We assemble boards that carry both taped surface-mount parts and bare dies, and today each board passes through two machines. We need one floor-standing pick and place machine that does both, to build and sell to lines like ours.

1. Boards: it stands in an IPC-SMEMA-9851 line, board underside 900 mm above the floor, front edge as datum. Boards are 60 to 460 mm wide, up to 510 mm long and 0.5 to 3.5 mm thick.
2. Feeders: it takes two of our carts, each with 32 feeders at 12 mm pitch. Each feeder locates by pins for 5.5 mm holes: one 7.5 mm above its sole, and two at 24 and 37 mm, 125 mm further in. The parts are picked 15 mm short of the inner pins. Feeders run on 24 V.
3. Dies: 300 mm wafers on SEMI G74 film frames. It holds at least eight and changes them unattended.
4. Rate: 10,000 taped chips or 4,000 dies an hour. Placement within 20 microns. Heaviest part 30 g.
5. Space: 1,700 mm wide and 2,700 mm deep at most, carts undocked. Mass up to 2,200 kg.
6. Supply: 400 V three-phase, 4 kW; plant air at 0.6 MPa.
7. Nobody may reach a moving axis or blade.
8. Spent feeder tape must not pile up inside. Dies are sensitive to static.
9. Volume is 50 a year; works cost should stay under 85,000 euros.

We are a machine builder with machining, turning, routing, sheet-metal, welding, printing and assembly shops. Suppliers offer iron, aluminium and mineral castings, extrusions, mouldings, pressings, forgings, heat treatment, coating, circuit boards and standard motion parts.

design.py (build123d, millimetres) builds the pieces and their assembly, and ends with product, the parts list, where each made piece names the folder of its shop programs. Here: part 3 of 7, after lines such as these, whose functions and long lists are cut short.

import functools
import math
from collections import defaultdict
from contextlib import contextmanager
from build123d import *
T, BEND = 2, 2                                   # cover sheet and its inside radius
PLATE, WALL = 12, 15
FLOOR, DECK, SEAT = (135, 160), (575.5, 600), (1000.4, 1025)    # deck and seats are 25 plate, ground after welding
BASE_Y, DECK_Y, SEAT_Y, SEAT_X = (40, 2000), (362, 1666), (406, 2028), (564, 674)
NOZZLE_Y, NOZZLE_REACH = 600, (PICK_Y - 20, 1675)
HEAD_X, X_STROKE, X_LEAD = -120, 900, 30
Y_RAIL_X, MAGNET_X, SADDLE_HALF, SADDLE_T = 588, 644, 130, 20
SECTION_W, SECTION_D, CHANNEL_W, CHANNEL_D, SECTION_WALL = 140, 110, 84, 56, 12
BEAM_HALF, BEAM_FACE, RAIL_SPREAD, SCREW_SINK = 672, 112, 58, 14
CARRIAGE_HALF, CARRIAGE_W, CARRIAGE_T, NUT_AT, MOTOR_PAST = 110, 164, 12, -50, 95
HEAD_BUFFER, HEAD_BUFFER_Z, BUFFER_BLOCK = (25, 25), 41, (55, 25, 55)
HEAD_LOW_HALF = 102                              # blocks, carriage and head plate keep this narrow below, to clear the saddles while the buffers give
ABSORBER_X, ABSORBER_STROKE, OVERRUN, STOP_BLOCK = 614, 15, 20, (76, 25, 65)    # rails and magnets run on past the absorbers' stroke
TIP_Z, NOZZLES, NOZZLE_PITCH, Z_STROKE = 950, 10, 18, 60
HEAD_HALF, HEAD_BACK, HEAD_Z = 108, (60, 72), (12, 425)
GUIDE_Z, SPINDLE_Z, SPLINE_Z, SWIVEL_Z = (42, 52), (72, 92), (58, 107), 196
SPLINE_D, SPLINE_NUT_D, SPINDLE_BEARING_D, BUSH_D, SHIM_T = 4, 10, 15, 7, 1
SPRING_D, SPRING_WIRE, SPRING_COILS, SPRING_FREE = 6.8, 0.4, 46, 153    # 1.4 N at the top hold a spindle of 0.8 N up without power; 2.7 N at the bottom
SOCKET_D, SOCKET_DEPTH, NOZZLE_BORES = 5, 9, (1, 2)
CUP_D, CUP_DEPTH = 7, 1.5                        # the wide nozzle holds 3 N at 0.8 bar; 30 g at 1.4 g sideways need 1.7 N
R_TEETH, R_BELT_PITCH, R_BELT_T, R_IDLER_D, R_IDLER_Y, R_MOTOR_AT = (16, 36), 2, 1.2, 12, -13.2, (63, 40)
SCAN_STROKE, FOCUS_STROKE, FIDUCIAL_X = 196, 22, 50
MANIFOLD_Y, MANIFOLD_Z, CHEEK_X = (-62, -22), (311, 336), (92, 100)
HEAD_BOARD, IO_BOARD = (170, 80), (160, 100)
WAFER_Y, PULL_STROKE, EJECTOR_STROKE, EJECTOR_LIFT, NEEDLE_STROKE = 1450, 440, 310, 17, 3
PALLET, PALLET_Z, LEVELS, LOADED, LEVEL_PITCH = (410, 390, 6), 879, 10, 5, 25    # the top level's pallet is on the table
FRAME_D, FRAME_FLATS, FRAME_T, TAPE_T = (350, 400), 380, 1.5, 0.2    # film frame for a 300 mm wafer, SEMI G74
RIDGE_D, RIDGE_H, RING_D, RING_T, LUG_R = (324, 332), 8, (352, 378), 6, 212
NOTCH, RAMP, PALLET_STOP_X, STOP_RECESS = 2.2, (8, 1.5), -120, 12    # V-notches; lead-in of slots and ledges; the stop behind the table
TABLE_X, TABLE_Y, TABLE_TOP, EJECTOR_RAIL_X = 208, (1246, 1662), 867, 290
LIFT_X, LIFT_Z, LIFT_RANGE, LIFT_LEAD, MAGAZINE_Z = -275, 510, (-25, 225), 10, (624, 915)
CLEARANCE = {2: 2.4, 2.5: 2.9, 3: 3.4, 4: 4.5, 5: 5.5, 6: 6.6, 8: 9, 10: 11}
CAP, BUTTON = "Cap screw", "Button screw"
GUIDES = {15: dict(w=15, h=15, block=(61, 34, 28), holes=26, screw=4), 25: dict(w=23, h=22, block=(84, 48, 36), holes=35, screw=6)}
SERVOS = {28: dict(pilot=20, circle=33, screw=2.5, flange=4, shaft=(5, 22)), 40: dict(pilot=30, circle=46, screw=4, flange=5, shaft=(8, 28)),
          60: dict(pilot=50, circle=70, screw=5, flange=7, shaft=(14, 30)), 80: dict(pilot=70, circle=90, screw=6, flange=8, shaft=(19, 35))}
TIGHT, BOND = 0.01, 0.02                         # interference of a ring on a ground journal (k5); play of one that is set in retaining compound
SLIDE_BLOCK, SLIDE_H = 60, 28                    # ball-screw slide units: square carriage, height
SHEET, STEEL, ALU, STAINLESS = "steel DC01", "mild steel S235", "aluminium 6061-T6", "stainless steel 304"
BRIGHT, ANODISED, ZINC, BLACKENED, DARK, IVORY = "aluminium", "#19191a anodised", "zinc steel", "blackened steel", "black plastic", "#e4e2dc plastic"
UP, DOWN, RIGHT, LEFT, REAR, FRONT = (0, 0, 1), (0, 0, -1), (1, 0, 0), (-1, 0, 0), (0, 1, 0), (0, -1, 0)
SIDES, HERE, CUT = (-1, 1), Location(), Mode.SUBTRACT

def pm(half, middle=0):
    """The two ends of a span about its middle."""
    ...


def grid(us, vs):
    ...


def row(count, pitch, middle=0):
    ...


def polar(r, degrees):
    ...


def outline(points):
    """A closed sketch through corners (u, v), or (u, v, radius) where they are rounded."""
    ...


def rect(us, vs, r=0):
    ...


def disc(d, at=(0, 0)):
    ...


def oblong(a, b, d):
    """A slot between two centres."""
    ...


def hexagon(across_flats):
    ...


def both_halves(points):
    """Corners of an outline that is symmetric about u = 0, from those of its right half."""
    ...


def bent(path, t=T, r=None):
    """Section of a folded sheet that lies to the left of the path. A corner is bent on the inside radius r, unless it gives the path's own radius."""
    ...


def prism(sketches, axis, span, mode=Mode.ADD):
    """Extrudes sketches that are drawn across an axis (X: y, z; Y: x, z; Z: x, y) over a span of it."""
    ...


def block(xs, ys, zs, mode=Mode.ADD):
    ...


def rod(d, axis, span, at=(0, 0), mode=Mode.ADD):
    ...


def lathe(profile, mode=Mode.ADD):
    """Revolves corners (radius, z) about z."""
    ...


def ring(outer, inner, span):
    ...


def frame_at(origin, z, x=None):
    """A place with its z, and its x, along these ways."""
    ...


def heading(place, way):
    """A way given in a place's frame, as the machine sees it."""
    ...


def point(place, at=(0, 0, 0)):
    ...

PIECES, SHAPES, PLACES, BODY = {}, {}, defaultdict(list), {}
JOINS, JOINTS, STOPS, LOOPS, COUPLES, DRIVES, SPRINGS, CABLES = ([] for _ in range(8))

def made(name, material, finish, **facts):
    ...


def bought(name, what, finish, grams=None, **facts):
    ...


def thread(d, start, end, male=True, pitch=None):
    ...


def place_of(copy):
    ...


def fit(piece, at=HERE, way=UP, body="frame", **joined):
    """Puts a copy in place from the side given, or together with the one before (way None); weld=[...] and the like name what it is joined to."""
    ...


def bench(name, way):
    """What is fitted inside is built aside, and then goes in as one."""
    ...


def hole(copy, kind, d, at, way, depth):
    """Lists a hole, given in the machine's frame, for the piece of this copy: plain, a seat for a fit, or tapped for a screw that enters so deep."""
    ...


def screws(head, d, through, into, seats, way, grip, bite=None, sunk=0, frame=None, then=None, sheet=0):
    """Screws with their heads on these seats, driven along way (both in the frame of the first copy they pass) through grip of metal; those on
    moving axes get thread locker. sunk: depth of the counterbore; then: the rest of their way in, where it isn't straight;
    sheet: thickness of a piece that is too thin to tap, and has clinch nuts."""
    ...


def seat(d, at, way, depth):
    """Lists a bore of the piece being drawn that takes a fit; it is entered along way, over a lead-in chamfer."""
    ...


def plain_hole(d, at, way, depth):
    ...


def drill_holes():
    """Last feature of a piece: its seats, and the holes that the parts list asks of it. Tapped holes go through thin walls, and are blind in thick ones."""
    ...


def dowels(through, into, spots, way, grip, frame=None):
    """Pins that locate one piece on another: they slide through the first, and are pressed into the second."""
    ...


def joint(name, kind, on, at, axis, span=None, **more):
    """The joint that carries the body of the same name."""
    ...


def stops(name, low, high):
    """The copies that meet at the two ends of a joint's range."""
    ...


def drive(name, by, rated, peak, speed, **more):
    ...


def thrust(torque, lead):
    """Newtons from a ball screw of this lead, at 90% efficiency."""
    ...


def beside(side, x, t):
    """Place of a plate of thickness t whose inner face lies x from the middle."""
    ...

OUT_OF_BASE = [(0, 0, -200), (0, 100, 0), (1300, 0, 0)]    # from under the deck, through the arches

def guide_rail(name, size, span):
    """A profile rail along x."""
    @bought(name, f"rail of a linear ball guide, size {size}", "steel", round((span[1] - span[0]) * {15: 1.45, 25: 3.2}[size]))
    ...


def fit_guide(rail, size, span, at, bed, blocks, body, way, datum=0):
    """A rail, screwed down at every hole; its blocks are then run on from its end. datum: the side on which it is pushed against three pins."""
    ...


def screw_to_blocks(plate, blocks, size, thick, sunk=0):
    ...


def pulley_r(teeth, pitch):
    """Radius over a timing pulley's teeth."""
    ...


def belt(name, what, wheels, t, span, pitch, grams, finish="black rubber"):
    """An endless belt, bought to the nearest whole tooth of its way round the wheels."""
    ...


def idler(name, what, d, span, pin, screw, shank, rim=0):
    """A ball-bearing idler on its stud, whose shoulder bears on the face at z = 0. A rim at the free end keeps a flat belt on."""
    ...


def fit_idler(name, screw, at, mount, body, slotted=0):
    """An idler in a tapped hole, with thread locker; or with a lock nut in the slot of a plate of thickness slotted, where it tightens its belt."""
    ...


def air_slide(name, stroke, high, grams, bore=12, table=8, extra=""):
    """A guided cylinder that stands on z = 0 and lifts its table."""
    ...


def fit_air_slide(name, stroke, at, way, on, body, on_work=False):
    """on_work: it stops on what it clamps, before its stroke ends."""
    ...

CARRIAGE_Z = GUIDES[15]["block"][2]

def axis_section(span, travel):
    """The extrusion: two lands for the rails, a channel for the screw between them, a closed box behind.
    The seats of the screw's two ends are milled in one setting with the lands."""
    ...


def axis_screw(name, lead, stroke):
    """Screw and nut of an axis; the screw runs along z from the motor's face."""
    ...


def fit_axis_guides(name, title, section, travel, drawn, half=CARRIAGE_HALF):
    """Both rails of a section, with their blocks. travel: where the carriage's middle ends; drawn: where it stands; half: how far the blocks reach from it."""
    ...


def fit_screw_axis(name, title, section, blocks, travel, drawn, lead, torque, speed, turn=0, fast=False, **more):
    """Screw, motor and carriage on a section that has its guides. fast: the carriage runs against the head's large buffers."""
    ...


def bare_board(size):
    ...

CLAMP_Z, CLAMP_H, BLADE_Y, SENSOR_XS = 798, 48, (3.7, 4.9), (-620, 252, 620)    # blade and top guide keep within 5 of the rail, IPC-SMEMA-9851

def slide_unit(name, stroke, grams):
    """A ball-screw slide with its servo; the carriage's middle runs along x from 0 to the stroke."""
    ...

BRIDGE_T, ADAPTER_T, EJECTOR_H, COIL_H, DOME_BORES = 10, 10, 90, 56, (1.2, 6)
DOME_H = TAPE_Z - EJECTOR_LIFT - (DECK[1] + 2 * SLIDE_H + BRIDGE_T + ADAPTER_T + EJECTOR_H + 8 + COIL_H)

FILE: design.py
make_ejector_slide, make_ejector_slide_carriage = slide_unit("Ejector slide", EJECTOR_STROKE, 3100)
make_puller_slide, make_puller_slide_carriage = slide_unit("Puller slide", PULL_STROKE, 3800)
make_ejector_cylinder, make_ejector_cylinder_table = air_slide("Ejector cylinder", EJECTOR_LIFT, EJECTOR_H, 380, extra=" and a stroke adjuster of 5")
EJECTOR_SPAN = pm(EJECTOR_STROKE / 2 + GUIDES[15]["block"][0] / 2, WAFER_Y)
make_ejector_rail = guide_rail("Ejector rail", 15, EJECTOR_SPAN)


def fit_slide_unit(piece, name, stroke, drawn, at, mount, spots, then=None):
    pair = [fit(piece, at, heading(at, UP), BODY[mount]), fit(piece + " carriage", at * Pos(drawn, 0, 0), None, name)]
    screws(CAP, 4, pair[0], mount, [(x, y, 3.5) for x, y in grid(spots, pm(15))], DOWN, 3.5, sunk=4.5, then=then)
    joint(name, "slide", BODY[mount], point(at, (drawn, 0, SLIDE_H)), heading(at, RIGHT), (-drawn, stroke - drawn))
    stops(name, pair, pair)
    drive(name, pair, thrust(0.32, 10), thrust(0.95, 10), 300)
    return pair[1]


def screw_to_slide(plate, rider, thick, sunk=0):
    screws(CAP, 5, plate, rider, [(x, y, SLIDE_H + thick - sunk) for x, y in grid(pm(17), pm(17))], DOWN, thick - sunk, bite=6, sunk=sunk, frame=place_of(rider))


@made("Ejector bridge", ALU, BRIGHT)
def make_ejector_bridge():
    with BuildPart() as p:
        prism(rect(pm(EJECTOR_RAIL_X + 28), pm(SLIDE_BLOCK / 2), 4), "Z", (0, BRIDGE_T))
        drill_holes()
    return p.part


@made("Ejector adapter", ALU, BRIGHT)
def make_ejector_adapter():
    with BuildPart() as p:
        prism(rect(pm(25), pm(SLIDE_BLOCK / 2), 4), "Z", (0, ADAPTER_T))
        drill_holes()
    return p.part


VOICE_COIL = "voice-coil actuator with encoder, clamp collet and vacuum port, stroke 3, 48 V, 10 N"


@bought("Needle drive", VOICE_COIL, ANODISED, 170)
def make_needle_drive():
    with BuildPart() as p:
        prism(rect(pm(24), pm(9.5), 3), "Z", (0, 4))
        rod(28, "Z", (0, COIL_H))
        rod(12.06, "Z", (20, 36 + NEEDLE_STROKE), mode=CUT)
        rod(5.06, "Z", (36, COIL_H), mode=CUT)
        drill_holes()
    return p.part


@bought("Needle collet", VOICE_COIL, "steel", 18)
def make_needle_collet():
    with BuildPart() as p:
        lathe([(0, 20), (6, 20), (6, 36), (2.5, 36), (2.5, COIL_H + 26), (0.35, COIL_H + 26), (0.35, COIL_H + 20), (0, COIL_H + 20)])
    return p.part


@bought("Needle", "carbide ejector needle 0.7", "steel")
def make_needle():
    top = COIL_H + DOME_H - 0.5
    with BuildPart() as p:
        lathe([(0, COIL_H + 20), (0.35, COIL_H + 20), (0.35, top - 2), (0.05, top), (0, top)])
    return p.part


@made("Ejector dome", "stainless steel 303", "stainless steel")
def make_ejector_dome():
    fine, wide = [d / 2 for d in DOME_BORES]
    with BuildPart() as p:
        lathe([(wide, 0), (14, 0), (14, 5), (6, 5), (6, DOME_H - 0.5), (5.5, DOME_H), (fine, DOME_H), (fine, DOME_H - 4), (wide, DOME_H - 5.5)])
        for a in range(45, 360, 90):
            plain_hole(1, (*polar(2, a), DOME_H), DOWN, 6)    # vacuum holds the tape down round the needle
        drill_holes()
    return p.part


def fit_ejector():
    half, level = EJECTOR_STROKE / 2, DECK[1] + SLIDE_H
    rider = fit_slide_unit("Ejector slide", "ejector y", EJECTOR_STROKE, half, frame_at((EJECTOR_RAIL_X, WAFER_Y - half, DECK[1]), UP, REAR), "Deck-1",
                           (0, EJECTOR_STROKE))
    idle = fit_guide("Ejector rail", 15, EJECTOR_SPAN, frame_at((-EJECTOR_RAIL_X, 0, DECK[1]), UP, REAR), "Deck-1", [WAFER_Y], "ejector y", UP)
    bridge = fit("Ejector bridge", Pos(0, WAFER_Y, level), body="ejector y")
    screw_to_slide(bridge, rider, BRIDGE_T, 6)
    screw_to_blocks(bridge, idle, 15, BRIDGE_T, 5)
    rider = fit_slide_unit("Ejector slide", "ejector x", EJECTOR_STROKE, half, Pos(-half, WAFER_Y, level + BRIDGE_T), bridge, (0, EJECTOR_STROKE))
    at = Pos(0, WAFER_Y, level + BRIDGE_T + SLIDE_H)
    with bench("ejector", UP):
        adapter = fit("Ejector adapter", at, body="ejector x")
        case, table = fit_air_slide("Ejector cylinder", EJECTOR_LIFT, at * Pos(0, 0, ADAPTER_T) * Rot(0, 0, 90), UP, "ejector x", "ejector lift")
        screws(CAP, 5, adapter, case, [(0, y, 6) for y in pm(18)], UP, ADAPTER_T - 6, sunk=6)
        top = place_of(case) * Pos(0, 0, EJECTOR_H + 8)
        coil = [fit("Needle drive", top, UP, "ejector lift"), fit("Needle collet", top, None, "needle")]
        screws(CAP, 3, coil[0], table, [(x, 0, 4) for x in pm(19)], DOWN, 4)
        fit("Needle", top, UP, "needle", clamp=[coil[1]])
        screws(CAP, 3, fit("Ejector dome", top * Pos(0, 0, COIL_H), UP, "ejector lift"), coil[0], [(*polar(10, a), 5) for a in (90, 210, 330)], DOWN, 5)
    screw_to_slide(adapter, rider, ADAPTER_T)
    joint("needle", "slide", "ejector lift", point(top), UP, (0, NEEDLE_STROKE))
    stops("needle", coil, coil)
    drive("needle", coil, 10, 25, 50)


PALLET_X, PALLET_Y, PALLET_T = PALLET[0] / 2, PALLET[1] / 2, PALLET[2]
TRACK_X, TAB_X, HOOK_Y = PALLET_X + 0.3, (140, 185), -PALLET_Y - 13
MAGAZINE_Y, MAGAZINE_X = WAFER_Y + PULL_STROKE, PALLET_X - 5
LUG_ANGLES, NEST_H, FINGER_Z, FINGER_CHAMFER = range(45, 360, 90), FRAME_T + TAPE_T, PALLET_Z + 3.5, 1.2
CLAMP_TRAVEL, CLAMP_AXIS_Z, CLAMP_BACK = 4.2, FINGER_Z - 9.5, -TABLE_X - PLATE - 14 - CLAMP_H


@made("Table side", ALU, BRIGHT)
def make_table_side():
    (y0, y1), low = TABLE_Y, DECK[1]
    with BuildPart() as p:
        prism(outline([(y0, low), (y0 + 17, low), (y0 + 17, 730, 15), (y1 - 24, 730, 15), (y1 - 24, low), (y1, low), (y1, TABLE_TOP), (y0, TABLE_TOP)]), "X", (0, PLATE))
        drill_holes()
    return p.part


@made("Table guide", ALU, BRIGHT)
def make_table_guide():
    """About the middle of its length; the pallet slides on the ledge."""
    inner, outer = PALLET_X - 13, TABLE_X + PLATE
    with BuildPart() as p:
        prism(outline([(inner, TABLE_TOP), (outer, TABLE_TOP), (outer, PALLET_Z + 3), (TRACK_X, PALLET_Z + 3), (TRACK_X, PALLET_Z), (inner, PALLET_Z)]), "Y", pm(220))
        drill_holes()
        rise = 3 + RAMP[1]
        prism([outline([(s * 220, PALLET_Z - RAMP[1]), (s * 220, PALLET_Z + 3), (s * (220 - rise * RAMP[0] / RAMP[1]), PALLET_Z + 3)]) for s in SIDES], "X", (inner, outer), CUT)
    return p.part


@made("Puller hook", STEEL, ZINC)
def make_puller_hook():
    face, level = TABLE_X + PLATE + SLIDE_H, FINGER_Z
    with BuildPart() as p:
        prism(bent([(TAB_X[0] + 21, level), (face, level), (face, 804)], 3), "Y", pm(25))
        prism([rect((TAB_X[0], TAB_X[1] + 7), (-26, -5)), rect((TAB_X[0], face - 26), (5, 26))], "Z", (level, level + 3), CUT)    # leaves the finger
        drill_holes()
        c = FINGER_CHAMFER    # its chamfers nudge a pallet into line as the magazine passes
        prism([outline([(s * 5, z), (s * (5 - c), z), (s * 5, z + way * c)]) for s in SIDES for z, way in ((level, 1), (level + 3, -1))], "X", (TAB_X[0], TAB_X[1] + 6), CUT)
    return p.part


def stop_recess():
    """Where the pallet stop stands in the front edge. A pallet that is put in the wrong way round meets it early, and keeps the door from shutting."""
    return rect(pm(15, PALLET_STOP_X), pm(STOP_RECESS, -PALLET_Y), 5)

@made("Pallet", ALU, BRIGHT)
def make_pallet():
    x, y, (a, b), play = PALLET_X, PALLET_Y, TAB_X, 0.25
    tab = [(a, -y, 5), (a, HOOK_Y - 14, 3), (b, HOOK_Y - 14, 3), (b, HOOK_Y - 6), (a + 14, HOOK_Y - 6, 5), (a + 14, HOOK_Y + 6, 5)]
    nest = (disc(FRAME_D[1] + 2 * play) & rect(pm(FRAME_FLATS / 2 + play), pm(FRAME_D[1]))).faces()[0]    # round the frame, and along two of its flats
    with BuildPart() as p:
        prism(outline([(-x, -y, 12), *tab, (b + 5, HOOK_Y + 6), (x, -y + 8), (x, y, 12), (-x, y, 12)]), "Z", (0, PALLET_T))
        prism(rect(pm(x - 9), pm(y - 23), 6).cut(nest).faces(), "Z", (PALLET_T, PALLET_T + NEST_H))
        prism(stop_recess(), "Z", (0, PALLET_T), CUT)
        rod(RIDGE_D[1], "Z", (PALLET_T, PALLET_T + RIDGE_H))    # the ridge that stretches the tape
        rod(RIDGE_D[0], "Z", (0, PALLET_T + RIDGE_H), mode=CUT)
        drill_holes()
        notches = [outline([(s * x, -NOTCH), (s * (x - NOTCH), 0, 1.5), (s * x, NOTCH)]) for s in SIDES]    # for the magazine's detents and the table's clamp
        prism(notches, "Z", (0, PALLET_T), CUT)
    return p.part


@made("Expander ring", ALU, ANODISED)
def make_expander_ring():
    """Holds the film frame down in its nest. Its screws stay in the pallet: they are eased, and the ring is turned to the keyholes and lifted off."""
    lugs = [disc(2 * LUG_R + 22) & outline([(0, 0), polar(300, a - 4), polar(300, a + 7)]) for a in LUG_ANGLES]
    with BuildPart() as p:
        prism(disc(RING_D[1]).fuse(*lugs).clean().faces()[0], "Z", (0, RING_T))
        rod(RING_D[0], "Z", (0, RING_T), mode=CUT)
        prism([oblong(polar(LUG_R, a - 0.1), polar(LUG_R, a + 3), CLEARANCE[4] + 0.1) for a in LUG_ANGLES], "Z", (0, RING_T), CUT)
        prism([disc(9, polar(LUG_R, a + 3)) for a in LUG_ANGLES], "Z", (0, RING_T), CUT)
    return p.part


@bought("Wafer", "diced wafer 300, taped on its SEMI G74 film frame", "#55607a chrome", 390, prop=True)
def make_wafer():
    """As it lies in a pallet: the frame in the nest, the tape stretched over the ridge."""
    bore, out, ridge, top = FRAME_D[0] / 2, FRAME_D[1] / 2, RIDGE_D[1] / 2, RIDGE_H + TAPE_T
    with BuildPart() as p:
        lathe([(0, RIDGE_H), (ridge, RIDGE_H), (bore - 0.5, 0), (out, 0), (out, NEST_H), (bore, NEST_H), (bore, TAPE_T), (bore - 0.4, TAPE_T), (ridge + 0.1, top),
               (150, top), (150, top + 0.5), (0, top + 0.5)])
        prism(rect(pm(FRAME_FLATS / 2), pm(FRAME_FLATS / 2)), "Z", (0, top + 0.5), Mode.INTERSECT)
    return p.part


def fit_pallet(at, way, body, rests):
    with bench(f"pallet {len(PLACES['Pallet']) + 1}", way):
        pallet = fit("Pallet", at, UP, body, rests=rests)
        fit("Wafer", at * Pos(0, 0, PALLET_T), UP, body)
        hoop = fit("Expander ring", at * Pos(0, 0, PALLET_T + NEST_H), UP, body)
        screws(BUTTON, 4, hoop, pallet, [(*polar(LUG_R, a), RING_T) for a in LUG_ANGLES], DOWN, RING_T)
    return pallet


@made("Clamp shelf", STEEL, ZINC)
def make_clamp_shelf():
    wall, top = -TABLE_X - PLATE, CLAMP_AXIS_Z - 10
    with BuildPart() as p:
        prism(bent([(wall, top - 50), (wall, top), (CLAMP_BACK - 2, top)], 4), "Y", pm(35))
        drill_holes()
    return p.part


@made("Clamp nose", STAINLESS, "stainless steel")
def make_clamp_nose():
    """Enters the pallet's notch, and presses the pallet against the other guide."""
    tip, back = NOTCH - PALLET_X - CLAMP_TRAVEL, CLAMP_BACK + CLAMP_H
    with BuildPart() as p:
        prism(outline([(back, -24, 2), (tip - 8, -24, 2), (tip - 8, -8), (tip, 0, 1.6), (tip - 8, 8), (tip - 8, 24, 2), (back, 24, 2)]), "Z", (FINGER_Z, FINGER_Z + 3))
        drill_holes()
    return p.part


@made("Pallet stop", ALU, BRIGHT)
def make_pallet_stop():
    """Stops the pallets as they are loaded; it ends under the level of the table."""
    face, top, low = MAGAZINE_Y - PALLET_Y + STOP_RECESS - 1, PALLET_Z - 3, DECK[1]
    with BuildPart() as p:
        prism(outline([(face - 116, low), (face, low), (face, top - 14), (face - 5, top), (face - 50, top, 3), (face - 50, low + 16, 10), (face - 116, low + 16, 3)]),
              "X", pm(PLATE / 2))
        drill_holes()
    return p.part


LEVEL_ZS = [PALLET_Z - k * LEVEL_PITCH for k in range(LEVELS)]


@made("Magazine side", ALU, BRIGHT)
def make_magazine_side():
    with BuildPart() as p:
        block((MAGAZINE_X, MAGAZINE_X + PLATE), pm(PALLET_Y), MAGAZINE_Z)
        (run, flare), high = RAMP, PALLET_T + 1
        slot = outline(both_halves([(PALLET_Y - run, 0), (PALLET_Y, -flare), (PALLET_Y, high + flare), (PALLET_Y - run, high)]))
        prism([Pos(0, z) * slot for z in LEVEL_ZS], "X", (MAGAZINE_X, TRACK_X), CUT)
        drill_holes()
    return p.part


@bought("Pallet detent", "spring plunger M6 x 15, rounded pin 2.7, stroke 2, 7 to 19 N, with locking patch", ZINC, 2, threads=[thread(6, (0, 0, 0), (0, 0, 15))])
def make_pallet_detent():
    """Two of them find a pallet's notches, and keep its slot in line with the puller's finger."""
    with BuildPart() as p:
        lathe([(0, -0.25), (0.45, -0.17), (0.8, 0), (3, 0), (3, 15), (0, 15)])
        prism(hexagon(3), "Z", (12, 15), CUT)
    return p.part


@made("Magazine deck", ALU, BRIGHT)
def make_magazine_deck():
    with BuildPart() as p:
        prism(rect(pm(MAGAZINE_X + PLATE + 2), pm(PALLET_Y), 4), "Z", (0, 6))
        prism([rect(pm(120), pm(55), 20), stop_recess()], "Z", (0, 6), CUT)
        drill_holes()
    return p.part


LIFT_TRAVEL, LIFT_FOOT = (LIFT_Z + LIFT_RANGE[0], LIFT_Z + LIFT_RANGE[1]), FLOOR[1] + 20
FORK_X = LIFT_X + CARRIAGE_Z
make_lift_rail = guide_rail("Lift rail", 15, (LIFT_TRAVEL[0] - CARRIAGE_HALF, LIFT_TRAVEL[1] + CARRIAGE_HALF))
make_lift_screw, make_lift_nut = axis_screw("Lift", LIFT_LEAD, LIFT_RANGE[1] - LIFT_RANGE[0])


@made("Lift column", "aluminium 6063-T6", BRIGHT)
def make_lift_column():
    with BuildPart() as p:
        axis_section((LIFT_FOOT, LIFT_TRAVEL[1] + CARRIAGE_HALF + 25), LIFT_TRAVEL)
    return p.part


@made("Lift foot", ALU, BRIGHT)
def make_lift_foot():
    with BuildPart() as p:
        prism(rect((LIFT_X - SECTION_D - 40, LIFT_X + 90), pm(90), 8), "Z", (FLOOR[1], LIFT_FOOT))
        drill_holes()
    return p.part


@made("Lift carriage", ALU, BRIGHT)
def make_lift_carriage():
    with BuildPart() as p:
        prism(rect(pm(CARRIAGE_HALF), pm(CARRIAGE_W / 2), 4), "Z", (0, CARRIAGE_T))
        drill_holes()
    return p.part


@made("Lift fork", ALU, BRIGHT)
def make_lift_fork():
    top, low = MAGAZINE_Z[0] - 6, LIFT_Z - 60
    with BuildPart() as p:
        prism(outline([(FORK_X - 2, low, 3), (FORK_X + 40, low, 10), (180, top - 30, 10), (180, top), (FORK_X - 2, top)]), "Y", pm(PLATE / 2))
        prism(outline([(FORK_X + 40, low + 40, 12), (110, top - 32, 10), (FORK_X + 40, top - 32, 12)]), "Y", pm(PLATE / 2), CUT)
        drill_holes()
    return p.part


def fit_wafer_table():
    stop = fit("Pallet stop", Pos(PALLET_STOP_X, 0, 0))
    screws(CAP, 6, stop, "Deck-1", [(0, y, DECK[1] + 16) for y in (DECK_Y[1] - 66, DECK_Y[1] - 28)], DOWN, 16)
    sensor = fit("Board sensor", Pos(PALLET_STOP_X - PLATE / 2, MAGAZINE_Y - PALLET_Y - 19, 0) * Rot(0, 0, 90), LEFT)    # sees a pallet that lies across the gap
    screws(CAP, 3, sensor, stop, [(dx, 12, 861) for dx in pm(10)], FRONT, 12)
    for s in SIDES:
        side = fit("Table side", beside(s, TABLE_X, PLATE))
        x = s * (TABLE_X + PLATE / 2)
        screws(CAP, 6, "Deck-1", side, [(x, TABLE_Y[0] + 8.5, DECK[0])], UP, DECK[1] - DECK[0], then=OUT_OF_BASE)
        screws(CAP, 6, "Deck-1", side, [(x, TABLE_Y[1] - 12, DECK[0])], UP, DECK[1] - DECK[0])
        guide = fit("Table guide", Pos(0, TABLE_Y[0] + 220, 0) * Rot(0, 0, 90 - 90 * s))
        screws(CAP, 4, guide, side, [(TABLE_X + PLATE / 2, y, PALLET_Z - 2) for y in row(3, 170)], DOWN, PALLET_Z - 2 - TABLE_TOP, sunk=5)
    at = frame_at((TABLE_X + PLATE, WAFER_Y + HOOK_Y, 830), RIGHT, REAR)
    rider = fit_slide_unit("Puller slide", "puller", PULL_STROKE, 0, at, side, (80, 230, 380), [(40, 0, 0), (0, 0, 150)])
    hook = fit("Puller hook", Pos(0, WAFER_Y + HOOK_Y, 0), RIGHT, "puller")
    screw_to_slide(hook, rider, 3)
    pallet = fit_pallet(Pos(0, WAFER_Y, PALLET_Z), UP, "pallet", [])
    shelf = fit("Clamp shelf", Pos(0, WAFER_Y, 0), LEFT)
    screws(CAP, 5, shelf, "Table side-1", [(-TABLE_X - PLATE - 4, y, CLAMP_AXIS_Z - 46) for y in pm(14)], RIGHT, 4)
    case, table = fit_air_slide("Clamp cylinder", CLAMP_TRAVEL, frame_at((CLAMP_BACK, WAFER_Y, CLAMP_AXIS_Z), RIGHT, REAR), UP, "frame", "pallet clamp", True)
    screws(CAP, 4, case, shelf, [(x, 4, 14) for x in pm(15)], FRONT, 14, bite=4, sunk=6)
    nose = fit("Clamp nose", Pos(0, WAFER_Y, 0), UP, "pallet clamp")
    screws(BUTTON, 3, nose, table, [(CLAMP_BACK + CLAMP_H + 4, y, FINGER_Z + 3) for y in pm(17)], DOWN, 3)
    stops("pallet clamp", None, [nose, pallet])
    joint("pallet", "slide", "frame", (0, WAFER_Y, PALLET_Z), REAR, (0, PULL_STROKE), lifts_off=True)
    LOOPS.append({"between": ["pallet", "puller"], "type": "slot", "at": (TAB_X[0] + 27, WAFER_Y + HOOK_Y, PALLET_Z + 3), "axis": UP, "along": RIGHT})


def fit_magazine():
    middle = Pos(0, MAGAZINE_Y, 0)
    with bench("lift", UP):
        column = fit("Lift column", frame_at((LIFT_X, MAGAZINE_Y, 0), RIGHT, UP))
        foot = fit("Lift foot", middle, DOWN)
        seats = [(LIFT_X - x, y, FLOOR[1] + 9) for x, y in grid((14, 48), pm(56))]
        screws(CAP, 8, foot, column, seats, UP, LIFT_FOOT - FLOOR[1] - 9, bite=20, sunk=9)
        # The controller lifts the magazine only while the beam stands forward of it and the sensor on the pallet stop sees no pallet
        blocks = fit_axis_guides("magazine", "Lift", column, LIFT_TRAVEL, LIFT_Z)
        plate = fit_screw_axis("magazine", "Lift", column, blocks, LIFT_TRAVEL, LIFT_Z, LIFT_LEAD, 1.3, 100, -90, brake=True)
        forks = [fit("Lift fork", middle * Pos(0, s * (CARRIAGE_W + PLATE) / 2, 0), (0, s, 0), "magazine") for s in SIDES]
        for s, fork in zip(SIDES, forks):
            screws(CAP, 5, fork, plate, [(FORK_X + CARRIAGE_T / 2, s * PLATE / 2, z) for z in row(3, 42, LIFT_Z)], (0, -s, 0), PLATE)
    screws(CAP, 8, foot, "Floor plate-1", [(x, y, LIFT_FOOT) for x, y in grid((LIFT_X - SECTION_D - 22, LIFT_X + 70), pm(55))], DOWN, LIFT_FOOT - FLOOR[1])
    with bench("magazine", UP):
        floor = fit("Magazine deck", middle * Pos(0, 0, MAGAZINE_Z[0] - 6), UP, "magazine")
        sides = [fit("Magazine side", middle * Rot(0, 0, 90 - 90 * s), UP, "magazine") for s in SIDES]
        for s, side in zip(SIDES, sides):
            screws(CAP, 4, floor, side, [(s * (MAGAZINE_X + PLATE / 2), y, 0) for y in pm(160)], UP, 6)
            for k, z in enumerate(LEVEL_ZS):
                at = middle * frame_at((s * TRACK_X, 0, z + (PALLET_T + 1) / 2), (s, 0, 0))
                fit("Pallet detent", at, None if k else (s, 0, 0), "magazine")
                hole(side, "tapped", 6, point(at, (0, 0, MAGAZINE_X + PLATE - TRACK_X)), (-s, 0, 0), PLATE)
    for s, fork in zip(SIDES, forks):
        screws(CAP, 5, floor, fork, [(x, s * (CARRIAGE_W + PLATE) / 2, 6) for x in pm(150)], DOWN, 6)
    lid = fit("Magazine deck", middle * Pos(0, 0, MAGAZINE_Z[1]), UP, "magazine")
    for s, side in zip(SIDES, sides):
        screws(CAP, 4, lid, side, [(s * (MAGAZINE_X + PLATE / 2), y, 6) for y in pm(160)], DOWN, 6)
    for z in LEVEL_ZS[1:LOADED]:
        fit_pallet(middle * Pos(0, 0, z), REAR, "magazine", sides)


# ======== Gantry: a linear motor at each end of the beam, a ball screw along it

BEAM_Y = NOZZLE_Y + BEAM_FACE + SECTION_D / 2
Y_RANGE = tuple(y - NOZZLE_Y for y in NOZZLE_REACH)
Y_SPAN = (BEAM_Y + Y_RANGE[0] - SADDLE_HALF, BEAM_Y + Y_RANGE[1] + SADDLE_HALF)
SADDLE_Z = SEAT[1] + GUIDES[25]["block"][2]
BEAM_Z = SADDLE_Z + SADDLE_T + SECTION_W / 2
BEAM_TOP, SADDLE_X = BEAM_Z + SECTION_W / 2, (562, BEAM_HALF)
Y_TRACK, ABSORBER_Z, STOP_FACE = (Y_SPAN[0] - OVERRUN, Y_SPAN[1] + OVERRUN), SADDLE_Z + SADDLE_T / 2 - SEAT[1], OVERRUN + 8
Y_MOTOR, Y_SCALE = "iron-core linear motor, 200 V, 400 N rated, 1000 N peak", "absolute linear encoder, 1 um, 5 V"

make_y_rail = guide_rail("Y rail", 25, Y_TRACK)
make_x_rail = guide_rail("X rail", 15, pm(X_STROKE / 2 + CARRIAGE_HALF))
make_x_screw, make_x_nut = axis_screw("X", X_LEAD, X_STROKE)


@bought("Magnet track", "magnet track of an iron-core linear motor, 56 wide", "nickel", 6100)
def make_magnet_track():
    with BuildPart() as p:
        block(Y_TRACK, pm(28), (0, 10))
        prism([rect(pm(2, x), pm(28)) for x in row(48, 32, sum(Y_SPAN) / 2)], "Z", (7, 10), CUT)
        drill_holes()
    return p.part


@bought("Y coil", Y_MOTOR, "#202122 paint", 2600)
def make_y_coil():
    with BuildPart() as p:
        prism(rect(pm(SADDLE_HALF), pm(28), 4), "Z", (10.8, SADDLE_Z - SEAT[1]))
        drill_holes()
    return p.part


@bought("Y scale", Y_SCALE, "brass", 25)
def make_y_scale():
    with BuildPart() as p:
        block((SEAT_X[0] - 0.5, SEAT_X[0]), pm((Y_SPAN[1] - Y_SPAN[0]) / 2), pm(6, sum(SEAT) / 2))
    return p.part


@bought("Read head", Y_SCALE, ANODISED, 90)
def make_read_head():
    with BuildPart() as p:
        prism(rect(pm(20), (SEAT[0] + 3, SADDLE_Z + SADDLE_T - 2), 3), "X", (SADDLE_X[0] - 12, SADDLE_X[0]))
        drill_holes()
    return p.part


@made("Stop block", STEEL, BLACKENED)
def make_stop_block():
    """About the foot of the face toward the saddle."""
    wide, thick, high = STOP_BLOCK
    with BuildPart() as p:
        block(pm(wide / 2), (0, thick), (0, high))
        plain_hole(20.5, (0, 0, ABSORBER_Z), REAR, thick)
        drill_holes()
    return p.part


@bought("Shock absorber", "hydraulic shock absorber M20x1.5, stroke 15, 58 J", "blackened steel", 150,
        threads=[thread(20, (0, 0, ABSORBER_STROKE), (0, 0, ABSORBER_STROKE + 62), pitch=1.5)])
def make_shock_absorber():
    """From the plunger's tip. Two take 116 J: the gantry brings 68 J at full speed, and its peak thrust 30 J more over the stroke."""
    with BuildPart() as p:
        rod(6, "Z", (0, ABSORBER_STROKE))
        rod(20, "Z", (ABSORBER_STROKE, ABSORBER_STROKE + 62))
        rod(17, "Z", (ABSORBER_STROKE + 62, ABSORBER_STROKE + 73))
    return p.part


@bought("Absorber nut", "thin hexagon nut M20x1.5", ZINC, 18, threads=[thread(20, (0, 0, 0), (0, 0, 6), False, 1.5)])
def make_absorber_nut():
    with BuildPart() as p:
        prism(hexagon(27), "Z", (0, 6))
        rod(20, "Z", (0, 6), mode=CUT)
    return p.part


def fit_absorber(x, end, bed):
    """A shock absorber on its block, where the saddle's travel ends."""
    at = Pos(x, Y_SPAN[end > 0], SEAT[1]) * Rot(0, 0, 90 - 90 * end)
    on_axis, away = at * frame_at((0, 0, ABSORBER_Z), REAR), (0, end, 0)
    with bench(f"absorber {len(PLACES['Stop block']) + 1}", UP):
        holder = fit("Stop block", at * Pos(0, STOP_FACE, 0))
        absorber = fit("Shock absorber", on_axis, away)
        fit("Absorber nut", on_axis * Pos(0, 0, STOP_FACE - 6), [(0, -end * 40, 0)])
        fit("Absorber nut", on_axis * Pos(0, 0, STOP_FACE + STOP_BLOCK[1]), away)
    screws(CAP, 8, holder, bed, [(dx, STOP_BLOCK[1] / 2, STOP_BLOCK[2]) for dx in pm(27)], DOWN, STOP_BLOCK[2])
    return absorber


@made("Buffer block", ALU, BRIGHT)
def make_buffer_block():
    """About the foot of the face toward the head's carriage."""
    long, wide, high = BUFFER_BLOCK
    with BuildPart() as p:
        block((0, long), pm(wide / 2), (0, high))
        drill_holes()
    return p.part


@bought("Head buffer", "urethane buffer 25 x 25, 90 Shore A, 22 J at 30%, on a steel plate with an M6 stud", "#c98a2b plastic", 24,
        threads=[thread(6, (0, 0, 0), (0, 0, -10))])
def make_head_buffer():
    d, long = HEAD_BUFFER
    with BuildPart() as p:
        lathe([(0, -10), (3, -10), (3, 0), (d / 2, 0), (d / 2, long, 2), (0, long)])
    return p.part


def fit_head_buffers(at, beam, span):
    """A buffer on each land at both ends of a span along x. The carriage meets them end on; gives one of each end."""
    out, copies = heading(at, UP), []
    for (s, x), y in grid(list(zip(SIDES, span)), pm(SECTION_W / 2 - 14)):
        foot = at * Pos(x + s * HEAD_BUFFER[1], y, 0) * Rot(0, 0, 90 - 90 * s)
        stud = foot * frame_at((0, 0, HEAD_BUFFER_Z), LEFT)
        with bench(f"head buffer {len(copies) + 1}", out):
            holder = fit("Buffer block", foot, out, BODY[beam])
            copies.append(fit("Head buffer", stud, heading(stud, UP), BODY[beam]))
            hole(holder, "tapped", 6, point(stud), heading(stud, DOWN), 10)
        screws(CAP, 8, holder, beam, [(u, 0, 23) for u in (26, 44)], DOWN, 23, sunk=BUFFER_BLOCK[2] - 23, then=[tuple(Vector(out) * 35), (0, 0, 400)])
    return copies[::2]


@made("Saddle", ALU, BRIGHT)
def make_saddle():
    with BuildPart() as p:
        prism(rect(SADDLE_X, pm(SADDLE_HALF), 5), "Z", (SADDLE_Z, SADDLE_Z + SADDLE_T))
        drill_holes()
    return p.part


@made("Beam", "aluminium 6063-T6", BRIGHT)
def make_beam():
    with BuildPart() as p:
        axis_section(pm(BEAM_HALF), pm(X_STROKE / 2))
    return p.part


@made("X carriage", ALU, BRIGHT)
def make_x_carriage():
    edge, step_y = CARRIAGE_W / 2, 2 - SECTION_W / 2
    with BuildPart() as p:
        prism(outline(both_halves([(HEAD_LOW_HALF, -edge, 4), (HEAD_LOW_HALF, step_y, 6.5), (CARRIAGE_HALF, step_y, 1), (CARRIAGE_HALF, edge, 4)])), "Z", (0, CARRIAGE_T))
        drill_holes()
    return p.part


def fit_gantry():
    blocks, motors, turn = [], [], [Rot(0, 0, 90 - 90 * s) for s in SIDES]
    for s, bed, hand in zip(SIDES, ("Rail seat-1", "Rail seat-2"), turn):
        along = lambda x: frame_at((s * x, 0, SEAT[1]), UP, REAR)
        blocks.append(fit_guide("Y rail", 25, Y_TRACK, along(Y_RAIL_X), bed, pm(SADDLE_HALF - 42, BEAM_Y), "beam", UP, s))
        track = fit("Magnet track", along(MAGNET_X))
        screws(CAP, 4, track, bed, [(x, y, 5) for x, y in grid(row(13, 4 * 32, sum(Y_SPAN) / 2), pm(20))], DOWN, 5, sunk=5)
        motors.append([track, fit("Y coil", along(MAGNET_X) * Pos(BEAM_Y, 0, 0), UP, "beam")])
        absorbers = [fit_absorber(s * ABSORBER_X, end, bed) for end in SIDES]
        fit("Y scale", Pos(0, sum(Y_SPAN) / 2, 0) * hand, (-s, 0, 0), glue=[bed])
        fit("Read head", Pos(0, BEAM_Y + 100, 0) * hand, None, "beam")
    with bench("beam", UP):
        beam = fit("Beam", frame_at((0, NOZZLE_Y + BEAM_FACE, BEAM_Z), FRONT), UP, "beam")
        x_blocks = fit_axis_guides("head", "X", beam, pm(X_STROKE / 2), HEAD_X, HEAD_LOW_HALF)
        saddles = [fit("Saddle", Pos(0, BEAM_Y, 0) * hand, DOWN, "beam") for hand in turn]
        for saddle in saddles:
            dowels(saddle, beam, [(626, y, SADDLE_Z) for y in pm(28)], UP, SADDLE_T)
            screws(CAP, 8, saddle, beam, [(x, y, SADDLE_Z + 9) for x, y in grid((600, 652), pm(28))], UP, SADDLE_T - 9, bite=9, sunk=9)
    for s, saddle, riders, (_, coil), reader in zip(SIDES, saddles, blocks, motors, ("Read head-1", "Read head-2")):
        screw_to_blocks(saddle, riders, 25, SADDLE_T, 7)
        screws(CAP, 5, saddle, coil, [(MAGNET_X, y, SADDLE_Z + SADDLE_T - 6) for y in (-112, -72, 72, 112)], DOWN, SADDLE_T - 6, sunk=6)
        screws(CAP, 3, reader, saddle, [(SADDLE_X[0] - 12, y, SADDLE_Z + 8) for y in (-12 * s, 17 * s)], RIGHT, 12)
    joint("beam", "slide", "frame", (Y_RAIL_X, BEAM_Y, SADDLE_Z), REAR, Y_RANGE)
    stops("beam", *[[saddles[1], absorber] for absorber in absorbers])
    drive("beam", motors[1], 2 * 400, 2 * 1000, 1500)    # each end has its own motor and drive; one pair is listed, with the force of both
    return fit_screw_axis("head", "X", beam, x_blocks, pm(X_STROKE / 2), HEAD_X, X_LEAD, 2.4, 1500, fast=True)


# ======== Head: ten spindles, each with a linear motor to lift it; two belts turn them five at a time

HEAD = Pos(HEAD_X, NOZZLE_Y, TIP_Z)
SPINDLE_XS, BLOCK_FRONT, SHELF_T = row(NOZZLES, NOZZLE_PITCH), -28, 8
JUNCTION_Z, UPPER_PULLEY_Z = 375, SPINDLE_Z[1] + 6
SHAFT_Z, HOLDER_SEAT, SLIDER_Z, MOTOR_Z = (28, SWIVEL_Z + 6), 18, (SWIVEL_Z + 26, 300), (185, 305)
PILOT_Z, PILOT_D, CLIP_GROOVE, COLLAR_Z = (33, 39), SPLINE_D + 0.02, (28, 30), (11, 13)
BEARING_Z, DRIVE_SIZE = (SPINDLE_Z[0] + 2, SPINDLE_Z[1] - 2), (140, 38, 110)
PULLEY_R, PINION_R = pulley_r(R_TEETH[1], R_BELT_PITCH), pulley_r(R_TEETH[0], R_BELT_PITCH)


def turn_wheels(xs, motor_x):
    """The wheels of one rotation belt in their order: pulleys with an idler between each two, then the motor's pinion."""
    front = [w for x in xs for w in ((x, 0, PULLEY_R), (x + NOZZLE_PITCH, R_IDLER_Y, -R_IDLER_D / 2))][:-1]
    return [*front, (motor_x, R_MOTOR_AT[1], PINION_R)]


make_turn_belt = belt("Turn belt", "timing belt 2GT, 6 wide", turn_wheels(SPINDLE_XS[::2], R_MOTOR_AT[0]), R_BELT_T, pm(3), R_BELT_PITCH, 4)
make_turn_idler_stud, make_turn_idler = idler("Turn idler", "belt idler 12 on an M3 stud", R_IDLER_D, (6, 14), 4.5, 3, 4)


@made("Head plate", ALU, ANODISED)
def make_head_plate():
    (low, top), hip, shoulder = HEAD_Z, SADDLE_Z + SADDLE_T + 2 - TIP_Z, 345
    with BuildPart() as p:
        prism(outline(both_halves([(HEAD_LOW_HALF, low, 4), (HEAD_LOW_HALF, hip, 10), (HEAD_HALF, hip + 6, 4), (HEAD_HALF, shoulder, 4), (92, shoulder + 16, 10),
                                   (92, top)])), "Y", HEAD_BACK)
        prism([rect(pm(55), pm(28, JUNCTION_Z), 10)], "Y", HEAD_BACK, CUT)    # the cables come through here
        drill_holes()
    return p.part


@made("Spindle block", ALU, BRIGHT)
def make_spindle_block():
    x, back = R_MOTOR_AT[0], HEAD_BACK[0]
    corners = [(-100, BLOCK_FRONT, 3), (100, BLOCK_FRONT, 3), (100, back), (-x + 20, back), (-x + 20, 19, 6.5), (-x - 20, 19, 6.5), (-x - 20, back), (-100, back)]
    with BuildPart() as p:
        prism(outline(corners), "Z", SPINDLE_Z)
        for x in SPINDLE_XS:
            seat(SPINDLE_BEARING_D + BOND, (x, 0, SPINDLE_Z[1]), DOWN, SPINDLE_Z[1] - BEARING_Z[0])
            plain_hole(SPINDLE_BEARING_D - 2, (x, 0, SPINDLE_Z[1]), DOWN, SPINDLE_Z[1] - SPINDLE_Z[0])    # leaves a shoulder under the outer ring
        drill_holes()
    return p.part


@made("Guide plate", ALU, BRIGHT)
def make_guide_plate():
    with BuildPart() as p:
        prism(rect(pm(94), (-10, HEAD_BACK[0]), 1), "Z", GUIDE_Z)
        for x in SPINDLE_XS:
            plain_hole(BUSH_D + 0.2, (x, 0, GUIDE_Z[1]), DOWN, GUIDE_Z[1] - GUIDE_Z[0])    # each bush finds its shaft's line before the retaining compound sets
        drill_holes()
    return p.part


@made("Motor shelf", ALU, BRIGHT)
def make_motor_shelf():
    with BuildPart() as p:
        block(pm(18), (-18, HEAD_BACK[0] - SHIM_T - R_MOTOR_AT[1]), (-SHELF_T, 0))
        seat(SERVOS[28]["pilot"], (0, 0, 0), DOWN, SHELF_T)
        drill_holes()
    return p.part


@made("Belt shim", STAINLESS, "stainless steel")
def make_belt_shim():
    """Behind a motor shelf; each tenth less draws its belt 0.13 tighter."""
    back = HEAD_BACK[0] - R_MOTOR_AT[1]
    with BuildPart() as p:
        block(pm(18), (back - SHIM_T, back), (-SHELF_T, 0))
        drill_holes()
    return p.part


@bought("Spindle bush", "sintered bronze bush 4 x 7 x 10", "bronze", 2)
def make_spindle_bush():
    with BuildPart() as p:
        ring(BUSH_D, SPLINE_D + 0.04, GUIDE_Z)
    return p.part


SPINDLE_BEARING, SPLINE, SWIVEL = "preloaded unit of two angular-contact bearings 10 x 15 x 16", "hollow ball spline 4", "rotary air joint M4 with thrust bearings"


@bought("Spindle bearing", SPINDLE_BEARING, "steel", 5)
def make_spindle_bearing():
    with BuildPart() as p:
        ring(SPINDLE_BEARING_D, 12.06, BEARING_Z)
    return p.part


@bought("Spindle race", SPINDLE_BEARING, "steel", 3)
def make_spindle_race():
    with BuildPart() as p:
        ring(12, SPLINE_NUT_D + BOND, BEARING_Z)
    return p.part


@bought("Spline nut", SPLINE, "steel", 18)
def make_spline_nut():
    with BuildPart() as p:
        ring(SPLINE_NUT_D, SPLINE_D + 0.04, SPLINE_Z)
        ring(SPLINE_NUT_D + 1.8, SPLINE_NUT_D - 1, (BEARING_Z[1], SPINDLE_Z[1]))    # the collar stands on the inner ring
    return p.part


@bought("Spline shaft", SPLINE, "chrome", 14, threads=[thread(3, (0, 0, PILOT_Z[0]), (0, 0, SHAFT_Z[0])), thread(4, (0, 0, SWIVEL_Z), (0, 0, SHAFT_Z[1]))])
def make_spline_shaft():
    with BuildPart() as p:
        ring(SPLINE_D, 1.5, (PILOT_Z[0], SHAFT_Z[1]))
        ring(3, 1.5, (SHAFT_Z[0], PILOT_Z[0]))
    return p.part


@made("Return spring", "spring steel", "steel")
def make_return_spring():
    with BuildPart() as p:
        ring(SPRING_D, SPRING_D - 2 * SPRING_WIRE, (0, SWIVEL_Z - SPLINE_Z[1]))
    return p.part


@bought("Swivel", SWIVEL, "brass", 14, threads=[thread(4, (0, 0, SLIDER_Z[0]), (0, 0, SLIDER_Z[0] + 6))])
def make_swivel():
    with BuildPart() as p:
        prism(rect(pm(7), pm(7), 2), "Z", (SWIVEL_Z + 8, SLIDER_Z[0]))
        rod(4, "Z", (SLIDER_Z[0], SLIDER_Z[0] + 6))
        rod(5, "Y", (-13, -7), (0, SWIVEL_Z + 20))    # hose nipple
        rod(5.04, "Z", (SWIVEL_Z + 8, SWIVEL_Z + 22), mode=CUT)
        rod(2, "Y", (-13, 0), (0, SWIVEL_Z + 20), CUT)
    return p.part


@bought("Swivel rotor", SWIVEL, "steel", 4, threads=[thread(4, (0, 0, SWIVEL_Z), (0, 0, SHAFT_Z[1] + 0.5), False)])
def make_swivel_rotor():
    z = SWIVEL_Z
    with BuildPart() as p:
        lathe([(2, z), (4, z), (4, z + 7.96), (2.5, z + 7.96), (2.5, z + 18), (0.75, z + 18), (0.75, z + 6.5), (2, z + 6.5)])
    return p.part


@made("Nozzle holder", "stainless steel 303", "stainless steel", threads=[thread(3, (0, 0, PILOT_Z[0]), (0, 0, HOLDER_SEAT + SOCKET_DEPTH), False)])
def make_nozzle_holder():
    """Centred by its pilot on the ground shaft, and screwed against the shaft's shoulder with a sealing thread locker."""
    z, (low, top), r, pilot, floor = HOLDER_SEAT, PILOT_Z, SOCKET_D / 2, PILOT_D / 2, HOLDER_SEAT + SOCKET_DEPTH
    with BuildPart() as p:
        lathe([(r, z + 0.5), (r + 0.5, z), (4, z), (4, CLIP_GROOVE[1]), (4.5, CLIP_GROOVE[1]), (4.5, top - 0.3), (4.2, top), (pilot, top), (pilot, low), (1.5, low),
               (1.5, floor), (r, floor)])
        drill_holes()
        prism(disc(10) - disc(7.2), "Z", CLIP_GROOVE, CUT)
    return p.part


def nozzle(tip, bore):
    """Collar, seat and shank over a tip; the collar rests in the changer plate."""
    z, shank, wide, (low, high) = HOLDER_SEAT, SOCKET_D / 2 - 0.02, NOZZLE_BORES[1] / 2, COLLAR_Z
    lathe([*tip, (6, low), (6, high), (4, high), (4, z - 0.3), (3.7, z), (shank, z), (shank, z + 7), (shank - 1, z + 8), (wide, z + 8), *bore])


@made("Nozzle", "stainless steel 303", "#1c1c1c steel")
def make_nozzle():
    """For chips and dies."""
    fine, wide = [d / 2 for d in NOZZLE_BORES]
    with BuildPart() as p:
        nozzle([(fine, 0), (1, 0), (1, 3), (2, 7), (2, COLLAR_Z[0])], [(wide, 8), (fine, 7.7)])
    return p.part


@made("Wide nozzle", "stainless steel 303", "#1c1c1c steel")
def make_wide_nozzle():
    """For parts of 1 to 30 g."""
    cup = CUP_D / 2
    with BuildPart() as p:
        nozzle([(cup, 0), (cup + 0.5, 0), (cup + 0.5, COLLAR_Z[0])], [(NOZZLE_BORES[1] / 2, CUP_DEPTH), (cup, CUP_DEPTH)])
    return p.part


@bought("Nozzle clip", "spring clip for a nozzle, split sleeve with a bead, a flared mouth and a free bore of 7.6", "spring steel", 0.6, flexible=True)
def make_nozzle_clip():
    """As fitted: sprung open by 0.4, it holds a nozzle with 7 N; its bead lies in the holder's groove."""
    mouth, (low, top) = COLLAR_Z[1] + 0.5, CLIP_GROOVE
    with BuildPart() as p:
        lathe([(4, mouth + 1), (4.3, mouth), (4.7, mouth), (4.4, mouth + 1), (4.4, top), (3.7, top), (3.7, low + 0.3), (4, low)])
        block(pm(1), (-5, 0), (mouth, top), CUT)
    return p.part


def stage(name, what, case, slider, way, stroke, grams):
    """A small guided stage that runs along z. Case and slider are (half width, depth, span); they meet at y = 0, where the slider's tongue runs in the case's slot."""
    slot = (case[2][0] + 4, case[2][1] - 4)
    tongue = (slot[0], slot[1] - stroke) if way > 0 else (slot[0] + stroke, slot[1])

    @bought(name, what, ANODISED, grams[0])
    def make_case():
        with BuildPart() as p:
            block(pm(case[0]), (0, case[1]), case[2])
            block(pm(4.03), (0, 6.03), slot, CUT)
            drill_holes()
        return p.part

    @bought(name + " slider", what, "steel", grams[1])
    def make_slider():
        with BuildPart() as p:
            block(pm(slider[0]), (-slider[1], -0.03), slider[2])
            block(pm(4), (-0.03, 6), tongue)
            drill_holes()
        return p.part
    return make_case, make_slider


make_lift_motor, make_lift_motor_slider = stage("Lift motor", "linear motor stage with absolute encoder, stroke 60, 48 V, 8 N rated, 25 N peak",
                                                (8, HEAD_BACK[0] - 8, MOTOR_Z), (6, 15, SLIDER_Z), -1, Z_STROKE, (190, 35))
make_scan_stage, make_scan_stage_slider = stage("Scan stage", "linear motor stage with absolute encoder, stroke 196, 48 V, 12 N rated, 30 N peak",
                                                (12, 20, pm(SCAN_STROKE / 2 + 13)), (12, 14, pm(9, -SCAN_STROKE / 2)), 1, SCAN_STROKE, (420, 45))
make_focus_stage, make_focus_stage_slider = stage("Focus stage", "lead-screw stage with servo and absolute encoder, stroke 22, 48 V, 40 N", (15, 16, (62, 150)),
                                                  (15, 8, (86, 146)), -1, FOCUS_STROKE, (170, 40))


def fit_stage(piece, name, at, way, axis, span, rated, peak, speed):
    pair = [fit(piece, at, way, "head"), fit(piece + " slider", at, None, name)]
    joint(name, "slide", "head", point(at), axis, span)
    stops(name, pair, pair)
    drive(name, pair, rated, peak, speed)
    return pair


@bought("Scan camera", "line-scan camera with folded light path and LED light, 24 V 4 W", DARK, 70)
def make_scan_camera():
    with BuildPart() as p:
        prism(outline([(-12, -8), (-12, -16), (-4, -24), (26, -24), (26, 38), (12, 38), (12, -8)]), "X", pm(9))
        prism(rect(pm(7), pm(8), 1), "Z", (-9, -8), CUT)    # parts up to 6.5 high pass over the window
        drill_holes()
    return p.part


@bought("Fiducial camera", "fiducial and wafer camera with ring light, 24 V 3 W", DARK, 150)
def make_fiducial_camera():
    with BuildPart() as p:
        prism(rect(pm(15), pm(15), 2), "Z", (88, 144))
        lathe([(0, 38), (9, 38), (13, 30), (15, 30), (15, 46), (10, 50), (10, 88), (0, 88)])
        drill_holes()
    return p.part


@bought("Height sensor", "laser height sensor, 24 V 1 W", "#2a2f45 plastic", 60)
def make_height_sensor():
    with BuildPart() as p:
        prism(rect(pm(22), (48, 118), 3), "Y", (-18, 0))
        drill_holes()
    return p.part


@made("Camera plate", ALU, BRIGHT)
def make_camera_plate():
    with BuildPart() as p:
        prism(rect(pm(94), (62, 135), 4), "Y", (BLOCK_FRONT - 6, BLOCK_FRONT))
        drill_holes()
    return p.part


GALLERY, PORT_Y = (sum(MANIFOLD_Y) / 2, sum(MANIFOLD_Z) / 2), MANIFOLD_Y[1] - 12


@made("Head cheek", ALU, ANODISED)
def make_head_cheek():
    (front, _), (low, top) = MANIFOLD_Y, MANIFOLD_Z
    with BuildPart() as p:
        prism(outline([(front, low, 2), (0, low - 10, 10), (HEAD_BACK[0] - 16, 255, 8), (HEAD_BACK[0], 255), (HEAD_BACK[0], top + 4), (front, top + 4, 2)]), "X",
              (0, CHEEK_X[1] - CHEEK_X[0]))
        plain_hole(8.5, (0, *GALLERY), RIGHT, CHEEK_X[1] - CHEEK_X[0])
        drill_holes()
    return p.part

@made("Manifold", ALU, BRIGHT)
def make_manifold():
    with BuildPart() as p:
        block(pm(CHEEK_X[0]), MANIFOLD_Y, MANIFOLD_Z)
        for s in SIDES:
            plain_hole(10, (s * CHEEK_X[0], *GALLERY), (-s, 0, 0), CHEEK_X[0])    # the air gallery
        for x in SPINDLE_XS:
            plain_hole(2.5, (x, GALLERY[0], MANIFOLD_Z[1]), DOWN, MANIFOLD_Z[1] - GALLERY[1])
            plain_hole(3, (x, PORT_Y, MANIFOLD_Z[1]), DOWN, MANIFOLD_Z[1] - MANIFOLD_Z[0])
        drill_holes()
    return p.part


@bought("Hose cartridge", "push-in cartridge fitting for hose 8", "brass")
def make_hose_cartridge():
    with BuildPart() as p:
        lathe([(4, 0), (4.97, 0), (4.97, 7.5), (4.5, 8), (3, 8), (3, 6), (4, 6)])
    return p.part


@bought("Hose fitting", "push-in fitting M5 for hose 3, with its seal", "brass", 2, threads=[thread(5, (0, 0, 0), (0, 0, -5))])
def make_hose_fitting():
    with BuildPart() as p:
        lathe([(1, -5), (2.5, -5), (2.5, 0), (3.5, 0), (3.5, 12), (1.5, 12), (1.5, 3), (1, 3)])
        prism(hexagon(8) - disc(4), "Z", (0, 4))
    return p.part


@bought("Gallery plug", "sealing plug 10", "brass")
def make_gallery_plug():
    with BuildPart() as p:
        lathe([(0, 0), (4.97, 0), (4.97, 7.5), (4.5, 8), (0, 8)])
    return p.part


@bought("Valve bank", "ten vacuum ejectors with valves, automatic blow-off pulse, filters and pressure sensors, 0.45 MPa, 24 V 1 W each", "#1d1e20 plastic", 320)
def make_valve_bank():
    with BuildPart() as p:
        block(pm(90), (MANIFOLD_Y[0] + 2, MANIFOLD_Y[1] - 2), (0, 6))
        prism([rect(pm(5, x), (MANIFOLD_Y[0] + 3, MANIFOLD_Y[1] - 3), 1) for x in SPINDLE_XS], "Z", (6, 26))
        prism([disc(8, (x, GALLERY[0])) for x in SPINDLE_XS], "Z", (26, 34))
        drill_holes()
    return p.part


@made("Head cover", STAINLESS, "#e8e6e4 steel")
def make_head_cover():
    top = MANIFOLD_Z[1]
    with BuildPart() as p:
        prism(outline(both_halves([(38, 270, 3), (38, top - 17, 2), (94, top - 17, 2), (94, top, 2)])), "Y", (MANIFOLD_Y[0] - T, MANIFOLD_Y[0]))
        drill_holes()
    return p.part


@made("Valve board", "FR4", "green")
def make_valve_board():
    with BuildPart() as p:
        bare_board(HEAD_BOARD)
    return p.part


@made("Board shield", STAINLESS, "#e8e6e4 steel")
def make_board_shield():
    with BuildPart() as p:
        prism(rect(pm(HEAD_BOARD[0] / 2 + 3), pm(HEAD_BOARD[1] / 2 + 3), 3), "Z", (0, T))
        prism([rect(pm(3, x), (-30, 20 if abs(x) < 50 else -4), 2.9) for x in row(11, 13)], "Z", (0, T), CUT)
        drill_holes()
    return p.part


@bought("Head drive", "fourteen-axis servo drive, 48 V 20 A, 14 x 1.5 A, 4 A peak, safe torque off, with keyed sockets for cameras and valves", DARK, 650)
def make_head_drive():
    back, (wide, deep, high) = HEAD_BACK[1], DRIVE_SIZE
    with BuildPart() as p:
        prism(rect(pm(wide / 2 + 14), pm(10, JUNCTION_Z), 3), "Y", (back, back + 3))
        prism(rect(pm(wide / 2), (HEAD_Z[1] - 10 - high, HEAD_Z[1] - 10), 3), "Y", (back, back + deep))
        drill_holes()
    return p.part


CHAIN_Y = BEAM_Y - NOZZLE_Y


@made("Chain arm", STEEL, ZINC)
def make_chain_arm():
    with BuildPart() as p:
        prism(outline(both_halves([(80, HEAD_BACK[0] - 2, 2), (80, HEAD_BACK[1] + 4, 4), (36, CHAIN_Y - 40, 20), (36, CHAIN_Y + 32, 4)])), "Z",
              (HEAD_Z[1], HEAD_Z[1] + 4))
        drill_holes()
    return p.part


def from_behind(plate, copy, d, spots, shims=(), **more):
    """Sunk screws through the head plate, at (x, z) of the head."""
    grip = HEAD_BACK[1] - HEAD_BACK[0] - d - 1 + SHIM_T * len(shims)
    screws(CAP, d, [plate, *shims], copy, [(x, HEAD_BACK[1] - d - 1, z) for x, z in spots], FRONT, grip, sunk=d + 1, **more)


def fit_spindles():
    """The spindle block with its splines, pulleys and idlers; gives the block and, for each belt, its wheels."""
    holder, wheels = fit("Spindle block", HEAD, UP, "head"), ([], [])
    for k, x in enumerate(SPINDLE_XS):
        at, turn, spindle = HEAD * Pos(x, 0, 0), f"turn {k + 1}", f"spindle {k + 1}"
        fit("Spindle bearing", at, UP, "head", glue=[holder])
        race = fit("Spindle race", at, None, turn)
        fit("Spline nut", at, UP, turn, glue=[race])
        fit("Spline shaft", at, None, spindle)
        joint(turn, "hinge", "head", point(at, (0, 0, sum(SPINDLE_Z) / 2)), UP, (-180, 180) if k < 2 else None)
        joint(spindle, "slide", turn, point(at, (0, 0, sum(SPINDLE_Z) / 2)), UP)
    for k, x in enumerate(SPINDLE_XS):
        z, way = (SPLINE_Z[0], -40) if k % 2 else (UPPER_PULLEY_Z, 110)
        wheels[k % 2].append(fit("Spindle pulley", HEAD * Pos(x, 0, z), [(0, 0, way)], f"turn {k + 1}", clamp=[f"Spline nut-{k + 1}"]))
    idlers = ([], [])
    for k, x in enumerate(SPINDLE_XS[1:-1]):
        at = HEAD * frame_at((x, R_IDLER_Y, SPINDLE_Z[k % 2 == 0]), DOWN if k % 2 else UP)
        idlers[k % 2].append(fit_idler("Turn idler", 3, at, holder, f"turn idler {k + 1}"))
    return holder, wheels, idlers
